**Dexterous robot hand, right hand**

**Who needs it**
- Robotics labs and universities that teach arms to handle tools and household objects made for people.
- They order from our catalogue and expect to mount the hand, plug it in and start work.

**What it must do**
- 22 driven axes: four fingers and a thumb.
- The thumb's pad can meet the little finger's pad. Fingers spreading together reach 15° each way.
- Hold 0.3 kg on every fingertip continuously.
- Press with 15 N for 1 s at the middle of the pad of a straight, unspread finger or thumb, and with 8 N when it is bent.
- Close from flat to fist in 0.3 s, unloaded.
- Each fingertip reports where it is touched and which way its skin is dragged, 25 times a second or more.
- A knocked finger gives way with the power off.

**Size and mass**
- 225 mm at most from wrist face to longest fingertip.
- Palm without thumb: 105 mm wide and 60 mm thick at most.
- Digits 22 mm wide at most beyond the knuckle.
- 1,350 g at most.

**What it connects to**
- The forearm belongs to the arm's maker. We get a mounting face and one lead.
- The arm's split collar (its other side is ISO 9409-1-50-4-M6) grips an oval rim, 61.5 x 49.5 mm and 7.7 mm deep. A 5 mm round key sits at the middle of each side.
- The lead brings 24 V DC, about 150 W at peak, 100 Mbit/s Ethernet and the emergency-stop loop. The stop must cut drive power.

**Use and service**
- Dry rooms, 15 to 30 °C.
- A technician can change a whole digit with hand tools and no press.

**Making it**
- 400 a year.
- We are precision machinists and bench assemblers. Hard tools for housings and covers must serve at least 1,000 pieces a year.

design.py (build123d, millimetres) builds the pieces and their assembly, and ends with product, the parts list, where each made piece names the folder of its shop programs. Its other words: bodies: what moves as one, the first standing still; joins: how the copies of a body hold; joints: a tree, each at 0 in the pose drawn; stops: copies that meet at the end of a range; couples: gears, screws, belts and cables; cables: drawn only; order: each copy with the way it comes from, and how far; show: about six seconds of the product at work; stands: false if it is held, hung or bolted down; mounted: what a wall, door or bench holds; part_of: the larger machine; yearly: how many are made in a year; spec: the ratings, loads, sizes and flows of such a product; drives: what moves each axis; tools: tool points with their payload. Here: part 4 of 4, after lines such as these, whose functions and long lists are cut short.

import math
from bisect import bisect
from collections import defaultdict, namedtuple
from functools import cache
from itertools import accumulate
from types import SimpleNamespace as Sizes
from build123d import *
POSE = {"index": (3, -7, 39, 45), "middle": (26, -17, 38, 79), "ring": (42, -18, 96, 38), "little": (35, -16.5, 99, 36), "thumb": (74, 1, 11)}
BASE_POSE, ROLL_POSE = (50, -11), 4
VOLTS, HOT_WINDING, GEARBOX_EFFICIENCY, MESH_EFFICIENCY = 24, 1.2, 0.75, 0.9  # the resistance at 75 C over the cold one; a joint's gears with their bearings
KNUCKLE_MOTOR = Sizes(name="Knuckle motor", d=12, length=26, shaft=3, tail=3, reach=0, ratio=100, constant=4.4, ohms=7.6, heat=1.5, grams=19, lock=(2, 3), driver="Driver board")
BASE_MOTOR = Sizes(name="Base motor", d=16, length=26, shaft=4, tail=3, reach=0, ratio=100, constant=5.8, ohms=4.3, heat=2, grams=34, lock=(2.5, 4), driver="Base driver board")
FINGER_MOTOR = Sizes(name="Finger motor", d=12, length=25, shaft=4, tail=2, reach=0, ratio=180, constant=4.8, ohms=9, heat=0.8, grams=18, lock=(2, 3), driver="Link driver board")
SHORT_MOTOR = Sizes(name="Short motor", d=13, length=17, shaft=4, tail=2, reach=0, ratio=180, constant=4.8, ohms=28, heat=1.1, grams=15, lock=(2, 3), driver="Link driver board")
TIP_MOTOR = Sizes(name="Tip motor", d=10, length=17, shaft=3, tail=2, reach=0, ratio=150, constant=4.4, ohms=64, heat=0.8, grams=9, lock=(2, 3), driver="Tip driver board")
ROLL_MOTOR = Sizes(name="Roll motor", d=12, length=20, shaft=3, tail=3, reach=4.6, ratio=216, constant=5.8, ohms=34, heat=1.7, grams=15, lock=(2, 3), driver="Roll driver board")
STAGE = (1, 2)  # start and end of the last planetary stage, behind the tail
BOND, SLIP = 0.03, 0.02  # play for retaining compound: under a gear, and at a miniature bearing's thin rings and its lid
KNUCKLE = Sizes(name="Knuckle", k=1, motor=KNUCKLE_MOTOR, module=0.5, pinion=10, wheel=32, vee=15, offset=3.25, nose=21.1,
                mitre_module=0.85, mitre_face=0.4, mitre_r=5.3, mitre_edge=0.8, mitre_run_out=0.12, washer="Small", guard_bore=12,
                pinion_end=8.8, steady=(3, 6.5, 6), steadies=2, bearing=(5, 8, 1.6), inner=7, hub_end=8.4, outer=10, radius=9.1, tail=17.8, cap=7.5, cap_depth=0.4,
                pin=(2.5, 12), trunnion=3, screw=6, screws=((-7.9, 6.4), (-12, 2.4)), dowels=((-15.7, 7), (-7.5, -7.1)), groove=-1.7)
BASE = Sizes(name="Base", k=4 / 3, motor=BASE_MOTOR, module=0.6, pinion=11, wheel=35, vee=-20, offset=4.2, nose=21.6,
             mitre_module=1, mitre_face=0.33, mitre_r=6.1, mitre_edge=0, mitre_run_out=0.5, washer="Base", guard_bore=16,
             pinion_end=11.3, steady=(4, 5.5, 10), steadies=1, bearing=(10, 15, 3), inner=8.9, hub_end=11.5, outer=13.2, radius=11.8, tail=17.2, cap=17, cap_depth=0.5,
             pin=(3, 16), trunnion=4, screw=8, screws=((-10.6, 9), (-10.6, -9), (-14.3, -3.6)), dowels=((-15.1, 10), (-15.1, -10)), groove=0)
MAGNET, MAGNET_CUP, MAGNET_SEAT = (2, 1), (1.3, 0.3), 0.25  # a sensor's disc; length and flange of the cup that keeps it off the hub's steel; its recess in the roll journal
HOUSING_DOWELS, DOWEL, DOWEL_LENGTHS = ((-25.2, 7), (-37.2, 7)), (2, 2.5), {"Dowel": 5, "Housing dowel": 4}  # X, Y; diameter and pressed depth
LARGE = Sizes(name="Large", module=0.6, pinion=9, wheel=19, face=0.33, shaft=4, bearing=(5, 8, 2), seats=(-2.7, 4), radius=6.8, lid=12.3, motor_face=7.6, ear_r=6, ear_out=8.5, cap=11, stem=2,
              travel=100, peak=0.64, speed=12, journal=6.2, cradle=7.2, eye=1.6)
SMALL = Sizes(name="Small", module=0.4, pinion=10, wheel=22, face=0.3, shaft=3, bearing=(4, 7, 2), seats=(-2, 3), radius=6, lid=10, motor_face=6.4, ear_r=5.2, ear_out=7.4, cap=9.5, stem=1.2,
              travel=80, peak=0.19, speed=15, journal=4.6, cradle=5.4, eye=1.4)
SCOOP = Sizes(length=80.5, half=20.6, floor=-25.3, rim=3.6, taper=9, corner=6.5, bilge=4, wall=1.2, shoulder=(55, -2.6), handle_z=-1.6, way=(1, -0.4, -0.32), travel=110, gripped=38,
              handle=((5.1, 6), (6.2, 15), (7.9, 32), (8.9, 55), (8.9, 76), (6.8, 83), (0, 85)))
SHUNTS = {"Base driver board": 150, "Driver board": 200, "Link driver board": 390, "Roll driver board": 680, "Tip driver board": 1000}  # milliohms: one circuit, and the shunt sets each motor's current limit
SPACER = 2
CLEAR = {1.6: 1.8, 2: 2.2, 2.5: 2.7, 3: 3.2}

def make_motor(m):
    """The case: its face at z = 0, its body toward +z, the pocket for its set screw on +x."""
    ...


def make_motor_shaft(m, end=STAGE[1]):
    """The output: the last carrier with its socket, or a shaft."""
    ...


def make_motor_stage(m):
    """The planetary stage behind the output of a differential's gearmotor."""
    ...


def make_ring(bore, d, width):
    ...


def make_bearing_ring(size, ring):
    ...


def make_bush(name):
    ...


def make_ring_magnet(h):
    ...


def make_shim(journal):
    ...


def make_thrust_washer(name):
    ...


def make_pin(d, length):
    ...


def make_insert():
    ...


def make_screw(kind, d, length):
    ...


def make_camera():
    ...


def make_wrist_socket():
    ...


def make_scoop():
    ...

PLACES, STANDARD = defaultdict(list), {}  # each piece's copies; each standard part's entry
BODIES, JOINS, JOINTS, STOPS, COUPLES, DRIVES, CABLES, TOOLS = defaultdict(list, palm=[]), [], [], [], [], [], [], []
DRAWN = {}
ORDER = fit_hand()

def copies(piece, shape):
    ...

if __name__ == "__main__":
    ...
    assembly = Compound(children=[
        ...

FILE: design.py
        *copies("Base motor", make_motor(BASE_MOTOR)),  # Base motor
        *copies("Base motor shaft", make_motor_shaft(BASE_MOTOR, STAGE[0] - SLIP)),  # Base motor shaft
        *copies("Base motor stage", make_motor_stage(BASE_MOTOR)),  # Base motor stage
        *copies("Base pin", make_pin(*BASE.pin)),  # Base pin
        *copies("Base thrust washer", make_thrust_washer("Base")),  # Base thrust washer
        *copies("Bearing 10x15 inner", make_bearing_ring((10, 15, 3), "inner")),  # Bearing 10x15 inner
        *copies("Bearing 10x15 outer", make_bearing_ring((10, 15, 3), "outer")),  # Bearing 10x15 outer
        *copies("Bearing 4x7 inner", make_bearing_ring((4, 7, 2), "inner")),  # Bearing 4x7 inner
        *copies("Bearing 4x7 outer", make_bearing_ring((4, 7, 2), "outer")),  # Bearing 4x7 outer
        *copies("Bearing 5x8 inner", make_bearing_ring((5, 8, 2), "inner")),  # Bearing 5x8 inner
        *copies("Bearing 5x8 outer", make_bearing_ring((5, 8, 2), "outer")),  # Bearing 5x8 outer
        *copies("Bearing 6x10 inner", make_bearing_ring((6, 10, 2.5), "inner")),  # Bearing 6x10 inner
        *copies("Bearing 6x10 outer", make_bearing_ring((6, 10, 2.5), "outer")),  # Bearing 6x10 outer
        *copies("Bearing 8x12 inner", make_bearing_ring((8, 12, 2.5), "inner")),  # Bearing 8x12 inner
        *copies("Bearing 8x12 outer", make_bearing_ring((8, 12, 2.5), "outer")),  # Bearing 8x12 outer
        *copies("Button screw M3x6", make_screw("button", 3, 6)),  # Button screw M3x6
        *copies("Camera", make_camera()),  # Camera
        *copies("Cap screw M2x5", make_screw("cap", 2, 5)),  # Cap screw M2x5
        *copies("Cap screw M2x6", make_screw("cap", 2, 6)),  # Cap screw M2x6
        *copies("Dowel", make_pin(DOWEL[0], DOWEL_LENGTHS["Dowel"])),  # Dowel
        *copies("Finger motor", make_motor(FINGER_MOTOR)),  # Finger motor
        *copies("Finger motor shaft", make_motor_shaft(FINGER_MOTOR)),  # Finger motor shaft
        *copies("Frame bush", make_bush("Frame")),  # Frame bush
        *copies("Guide bush", make_bush("Guide")),  # Guide bush
        *copies("Housing dowel", make_pin(DOWEL[0], DOWEL_LENGTHS["Housing dowel"])),  # Housing dowel
        *copies("Insert", make_insert()),  # Insert
        *copies("Knuckle motor", make_motor(KNUCKLE_MOTOR)),  # Knuckle motor
        *copies("Knuckle motor shaft", make_motor_shaft(KNUCKLE_MOTOR, STAGE[0] - SLIP)),  # Knuckle motor shaft
        *copies("Knuckle motor stage", make_motor_stage(KNUCKLE_MOTOR)),  # Knuckle motor stage
        *copies("Knuckle pin", make_pin(*KNUCKLE.pin)),  # Knuckle pin
        *copies("Large ring magnet", make_ring_magnet(LARGE)),  # Large ring magnet
        *copies("Large thrust washer", make_thrust_washer("Large")),  # Large thrust washer
        *copies("Magnet 2", make_ring(0, *MAGNET)),  # Magnet 2
        *copies("Needle bearing cage", make_bearing_ring(KNUCKLE.steady, "needles")),  # Needle bearing cage
        *copies("Needle bearing cup", make_bearing_ring(KNUCKLE.steady, "outer")),  # Needle bearing cup
        *copies("Pinion bush", make_ring(*BASE.steady)),  # Pinion bush
        *copies("Roll motor", make_motor(ROLL_MOTOR)),  # Roll motor
        *copies("Roll motor shaft", make_motor_shaft(ROLL_MOTOR)),  # Roll motor shaft
        *copies("Scoop", make_scoop()),  # Scoop
        *copies("Set screw M2.5x4", make_screw("set", 2.5, 4)),  # Set screw M2.5x4
        *copies("Set screw M2x3", make_screw("set", 2, 3)),  # Set screw M2x3
        *copies("Shim 2.5", make_shim(2.5)),  # Shim 2.5
        *copies("Shim 3", make_shim(3)),  # Shim 3
        *copies("Shim 4", make_shim(4)),  # Shim 4
        *copies("Shim 5", make_shim(5)),  # Shim 5
        *copies("Shim 10", make_shim(10)),  # Shim 10
        *copies("Short motor", make_motor(SHORT_MOTOR)),  # Short motor
        *copies("Short motor shaft", make_motor_shaft(SHORT_MOTOR)),  # Short motor shaft
        *copies("Small ring magnet", make_ring_magnet(SMALL)),  # Small ring magnet
        *copies("Small thrust washer", make_thrust_washer("Small")),  # Small thrust washer
        *copies("Spacer", make_ring(CLEAR[2], 4, SPACER)),  # Spacer
        *copies("Sunk screw M1.6x5", make_screw("sunk", 1.6, 5)),  # Sunk screw M1.6x5
        *copies("Sunk screw M1.6x6", make_screw("sunk", 1.6, 6)),  # Sunk screw M1.6x6
        *copies("Sunk screw M2.5x10", make_screw("sunk", 2.5, 10)),  # Sunk screw M2.5x10
        *copies("Sunk screw M2.5x8", make_screw("sunk", 2.5, 8)),  # Sunk screw M2.5x8
        *copies("Sunk screw M2x6", make_screw("sunk", 2, 6)),  # Sunk screw M2x6
        *copies("Sunk screw M2x8", make_screw("sunk", 2, 8)),  # Sunk screw M2x8
        *copies("Sunk screw M3x8", make_screw("sunk", 3, 8)),  # Sunk screw M3x8
        *copies("Supply bush", make_bush("Supply")),  # Supply bush
        *copies("Tip bush", make_bush("Tip")),  # Tip bush
        *copies("Tip motor", make_motor(TIP_MOTOR)),  # Tip motor
        *copies("Tip motor shaft", make_motor_shaft(TIP_MOTOR)),  # Tip motor shaft
        *copies("Wafer screw M1.6x4", make_screw("wafer", 1.6, 4)),  # Wafer screw M1.6x4
        *copies("Wrist socket", make_wrist_socket()),  # Wrist socket
        *copies("Yoke bush", make_bush("Yoke")),  # Yoke bush
    ])

PINK = "#e9a9b2"
MADE = {
    ("aluminium 7075-T6", PINK + " anodised"): ("Palm frame", "Yoke", "Thumb yoke", "Proximal frame", "Thumb frame", "Middle frame", "Finger tip", "Thumb tip",
                                                "Knuckle housing", "Large cap", "Small cap"),
    ("aluminium 5052-H32", PINK + " anodised"): ("Knuckle cap", "Base cap"),
    ("aluminium 7075-T6", "aluminium"): ("Large lid", "Small lid", "Knuckle magnet cup", "Base magnet cup"),
    ("stainless steel 303", PINK + " paint"): ("Wrist flange", "Knuckle cheek", "Base cheek"),
    # Frames and shafts of 42CrMo4 are cut from quenched and tempered stock (900 MPa yield); the spur gears are hardened after cutting, and the bevels carburised
    ("alloy steel 42CrMo4", PINK + " paint"): ("Thumb metacarpal",),
    ("phosphor bronze", "bronze"): ("Knuckle cross", "Base cross", "Knuckle bush", "Large cradle", "Small cradle"),
    ("case-hardening steel 16MnCr5", "blackened steel"): ("Knuckle pinion", "Base pinion", "Large pinion", "Small pinion", "Large wheel", "Small wheel", "Knuckle side gear", "Base side gear",
                                                          "Knuckle sector", "Base sector"),
    ("alloy steel 42CrMo4", "blackened steel"): ("Roll pinion", "Roll sector", "Knuckle plate", "Little metacarpal", "Large shaft", "Small shaft"),
    ("PC-ABS", PINK + " plastic"): ("Proximal sleeve", "Proximal cover", "Middle sleeve", "Middle cover", "Knuckle cover"),
    ("PA12", PINK + " paint"): ("Palm cover", "Back cover", "Side cover", "Thumb outer shell", "Thumb inner shell", "Thumb sleeve", "Thumb cover"),
    ("stainless steel 304", "stainless steel"): ("Knuckle guard", "Base guard"),
    ("silicone", PINK + " rubber"): ("Finger pad", "Thumb pad"),
    ("acrylic", "clear"): ("Finger pad support", "Thumb pad support"),
    ("FR4", "green plastic"): (*SHUNTS, "Main board", "Power board"),
}
INSIDE = {"silicone": {"inside": "clear"}}  # only a pad's sprayed skin has the colour
BOUGHT = {
    **STANDARD,
    "Angle sensor": {"bought": "magnetic absolute angle sensor on a flex lead with plug, 3.3 V", "material": "plastic", "finish": "black plastic", "grams": 0.01},
    "Large ring magnet": {"bought": "ring magnet 5 x 6.2 x 1.4, sintered NdFeB, diametral", "material": "steel", "finish": "nickel"},
    "Small ring magnet": {"bought": "ring magnet 4 x 5.2 x 1.4, sintered NdFeB, diametral", "material": "steel", "finish": "nickel"},
    "Camera": {"bought": "camera module 240 x 240, 120 degrees, serial data on the host's clock, with four white LEDs and a socket, 3.3 V 0.2 W", "material": "plastic", "finish": "black plastic", "grams": 0.4},
    "Wrist socket": {"bought": "push-pull socket, 12 pins of 2.5 A, on leads with plugs: 24 V on three pairs, Ethernet, stop loop", "material": "brass", "finish": "nickel", "grams": 4},
    "Scoop": {"bought": "kitchen scoop 167 x 50", "material": "PP", "finish": "#3d1a94 plastic", "prop": True},
    "Spacer": {"bought": f"nylon spacer 2.2 x 4 x {SPACER}", "material": "PA6", "finish": "white plastic"},
}


def posture(seconds, base, roll, scoop=SCOOP.travel, **digits):
    angles = {"thumb base flexion": base[0], "thumb base spread": base[1], "little roll": roll}
    for name, values in digits.items():
        axes = ("flexion", "spread", "end joint") if name == "thumb" else ("flexion", "spread", "middle joint", "end joint")
        angles.update({f"{name} {axis}": value for axis, value in zip(axes, values)})
    return {"move": {"scoop": scoop, **{name: angle - DRAWN[name] for name, angle in angles.items()}}, "seconds": seconds}


GRIP_BASE, READY = (90, -10), {**POSE, "thumb": (-12, -15, 0), "index": (30, 14, 2, 20), "middle": (15, 14, 20, 35)}

SHOW = [
    posture(0.5, BASE_POSE, ROLL_POSE, **POSE),
    posture(1, (0, 15), 0, thumb=(-15, 10, 0), index=(-5, 16, 0, 0), middle=(-5, 4, 0, 0), ring=(-5, -7, 0, 0), little=(-5, -20, 0, 0)),
    posture(1, (84, 2), 15, thumb=(48, 0, 30), index=(0, 6, 10, 5), middle=(0, 3, 10, 5), ring=(0, 0, 10, 5), little=(56, -4, 48, 30)),
    posture(0.7, (20, 5), 0, thumb=(10, -10, 20), index=(30, 4, 30, 20), middle=(30, 0, 30, 20), ring=(30, -4, 30, 20), little=(30, -10, 30, 20)),
    posture(0.7, (30, 0), 0, thumb=(30, -10, 70), index=(85, 2, 90, 55), middle=(85, 0, 90, 55), ring=(85, -2, 90, 55), little=(85, -4, 90, 55)),
    posture(1, GRIP_BASE, ROLL_POSE, **READY),
    posture(0.5, GRIP_BASE, ROLL_POSE, SCOOP.gripped, **READY),
    posture(1, GRIP_BASE, ROLL_POSE, SCOOP.gripped, thumb=(1.5, -20, 0), index=(55, 14, 2, 27), middle=(37, 14, 27, 57)),
]

product = {
    "name": "Dexterous robot hand, right, 22 axes",
    "yearly": 400,
    "pieces": {**{name: {"folder": name.lower().replace(" ", "_"), "material": material, "finish": finish, **INSIDE.get(material, {})} for (material, finish), names in MADE.items() for name in names}, **BOUGHT},
    "bodies": BODIES,
    # "glue" is retaining compound on round seats, thermal adhesive under the drivers and epoxy elsewhere; flats and lugs, not the glue, carry torque. Screws in metal take threadlocker
    "joins": JOINS,
    # for its axis alone; one degree beyond the straight end of each flexion lies a metal stop. The controller keeps a finger off its neighbours, and the thumb off the palm:
    # at a spread of -20, -15, -10, 0, 10 and 20 degrees the thumb's base is free from 26 to 66, 15 to 80, -5 to 90, -10 to 102, -10 to 98 and -10 to 90 degrees of flexion
    "joints": JOINTS,
    "stops": STOPS,
    "couples": COUPLES,
    "drives": DRIVES,
    "tools": TOOLS,
    # Rails: 24 V from the arm through the wrist socket (7.5 A) to the power board's 7 A fuse; the controller holds the sum of all drives to 6.3 A. Behind the fuse: the motor rail
    # (24 V, through the power board's switch) and 3.3 V, 1 A from its converter, for the main board and the cameras; each driver makes its own 3.3 V for its sensors.
    # Stop: the arm's stop button opens the loop in the wrist socket, and that switch cuts the motor rail. No joint has a brake, so the grip then goes slack. There is no fan.
    # Each of the 22 motors has a driver board of its own beside it, whose shunt suits it; the motor with its encoder, and the joint's angle sensor, reach it by flex leads.
    # Rated, peak and limited current of a motor: thumb base 0.62, 1.32 and 1.37 A; knuckle 0.41 (held to 0.3 in the thumb), 1, 1.03; middle joint 0.27, 0.52, 0.53; thumb end 0.18, 0.52, 0.53; end joint 0.1, 0.19, 0.21; roll 0.2, 0.29, 0.3.
    # Each driver counts its winding's heat, and the controller holds the mean loss of all 22 to 12 W, which the skin and the flange carry off.
    # Each lead ends in keyed plugs of 2.5 A a contact, with two contacts a pole (three at the inlet and between the two boards), and has a fuse of its own.
    # From the power board: each finger's two knuckle drivers (2.06 A, fuse 2.5 A). From the main board: the thumb's knuckle drivers (2.06 A, fuse 2.5 A), each base driver (1.37 A, fuse 2 A),
    # the roll driver (0.3 A, fuse 1 A), and each digit's harness (0.78 A, fuse 1 A), whose six lines pass through the link drivers: 24 V, ground, bus, and the camera's 3.3 V (fuse 0.25 A), clock and data.
    # Each camera takes a 16 MHz clock from a buffer of its own on the main board, and sends one bit a beat; a sixth buffer clocks the processor's port, so that it reads all five lines in step.
    # The five send 30 frames a second, 13.8 Mbit/s each and 69 of the Ethernet's 100. A lead of several cores is one cable
    "cables": CABLES,
    "order": ORDER,
    "show": SHOW,
    "stands": False,
    "mounted": ["Wrist flange-1"],
    "part_of": "robot arm",
    "spec": {"grams": 1200, "volts": VOLTS, "watts": 150},
}
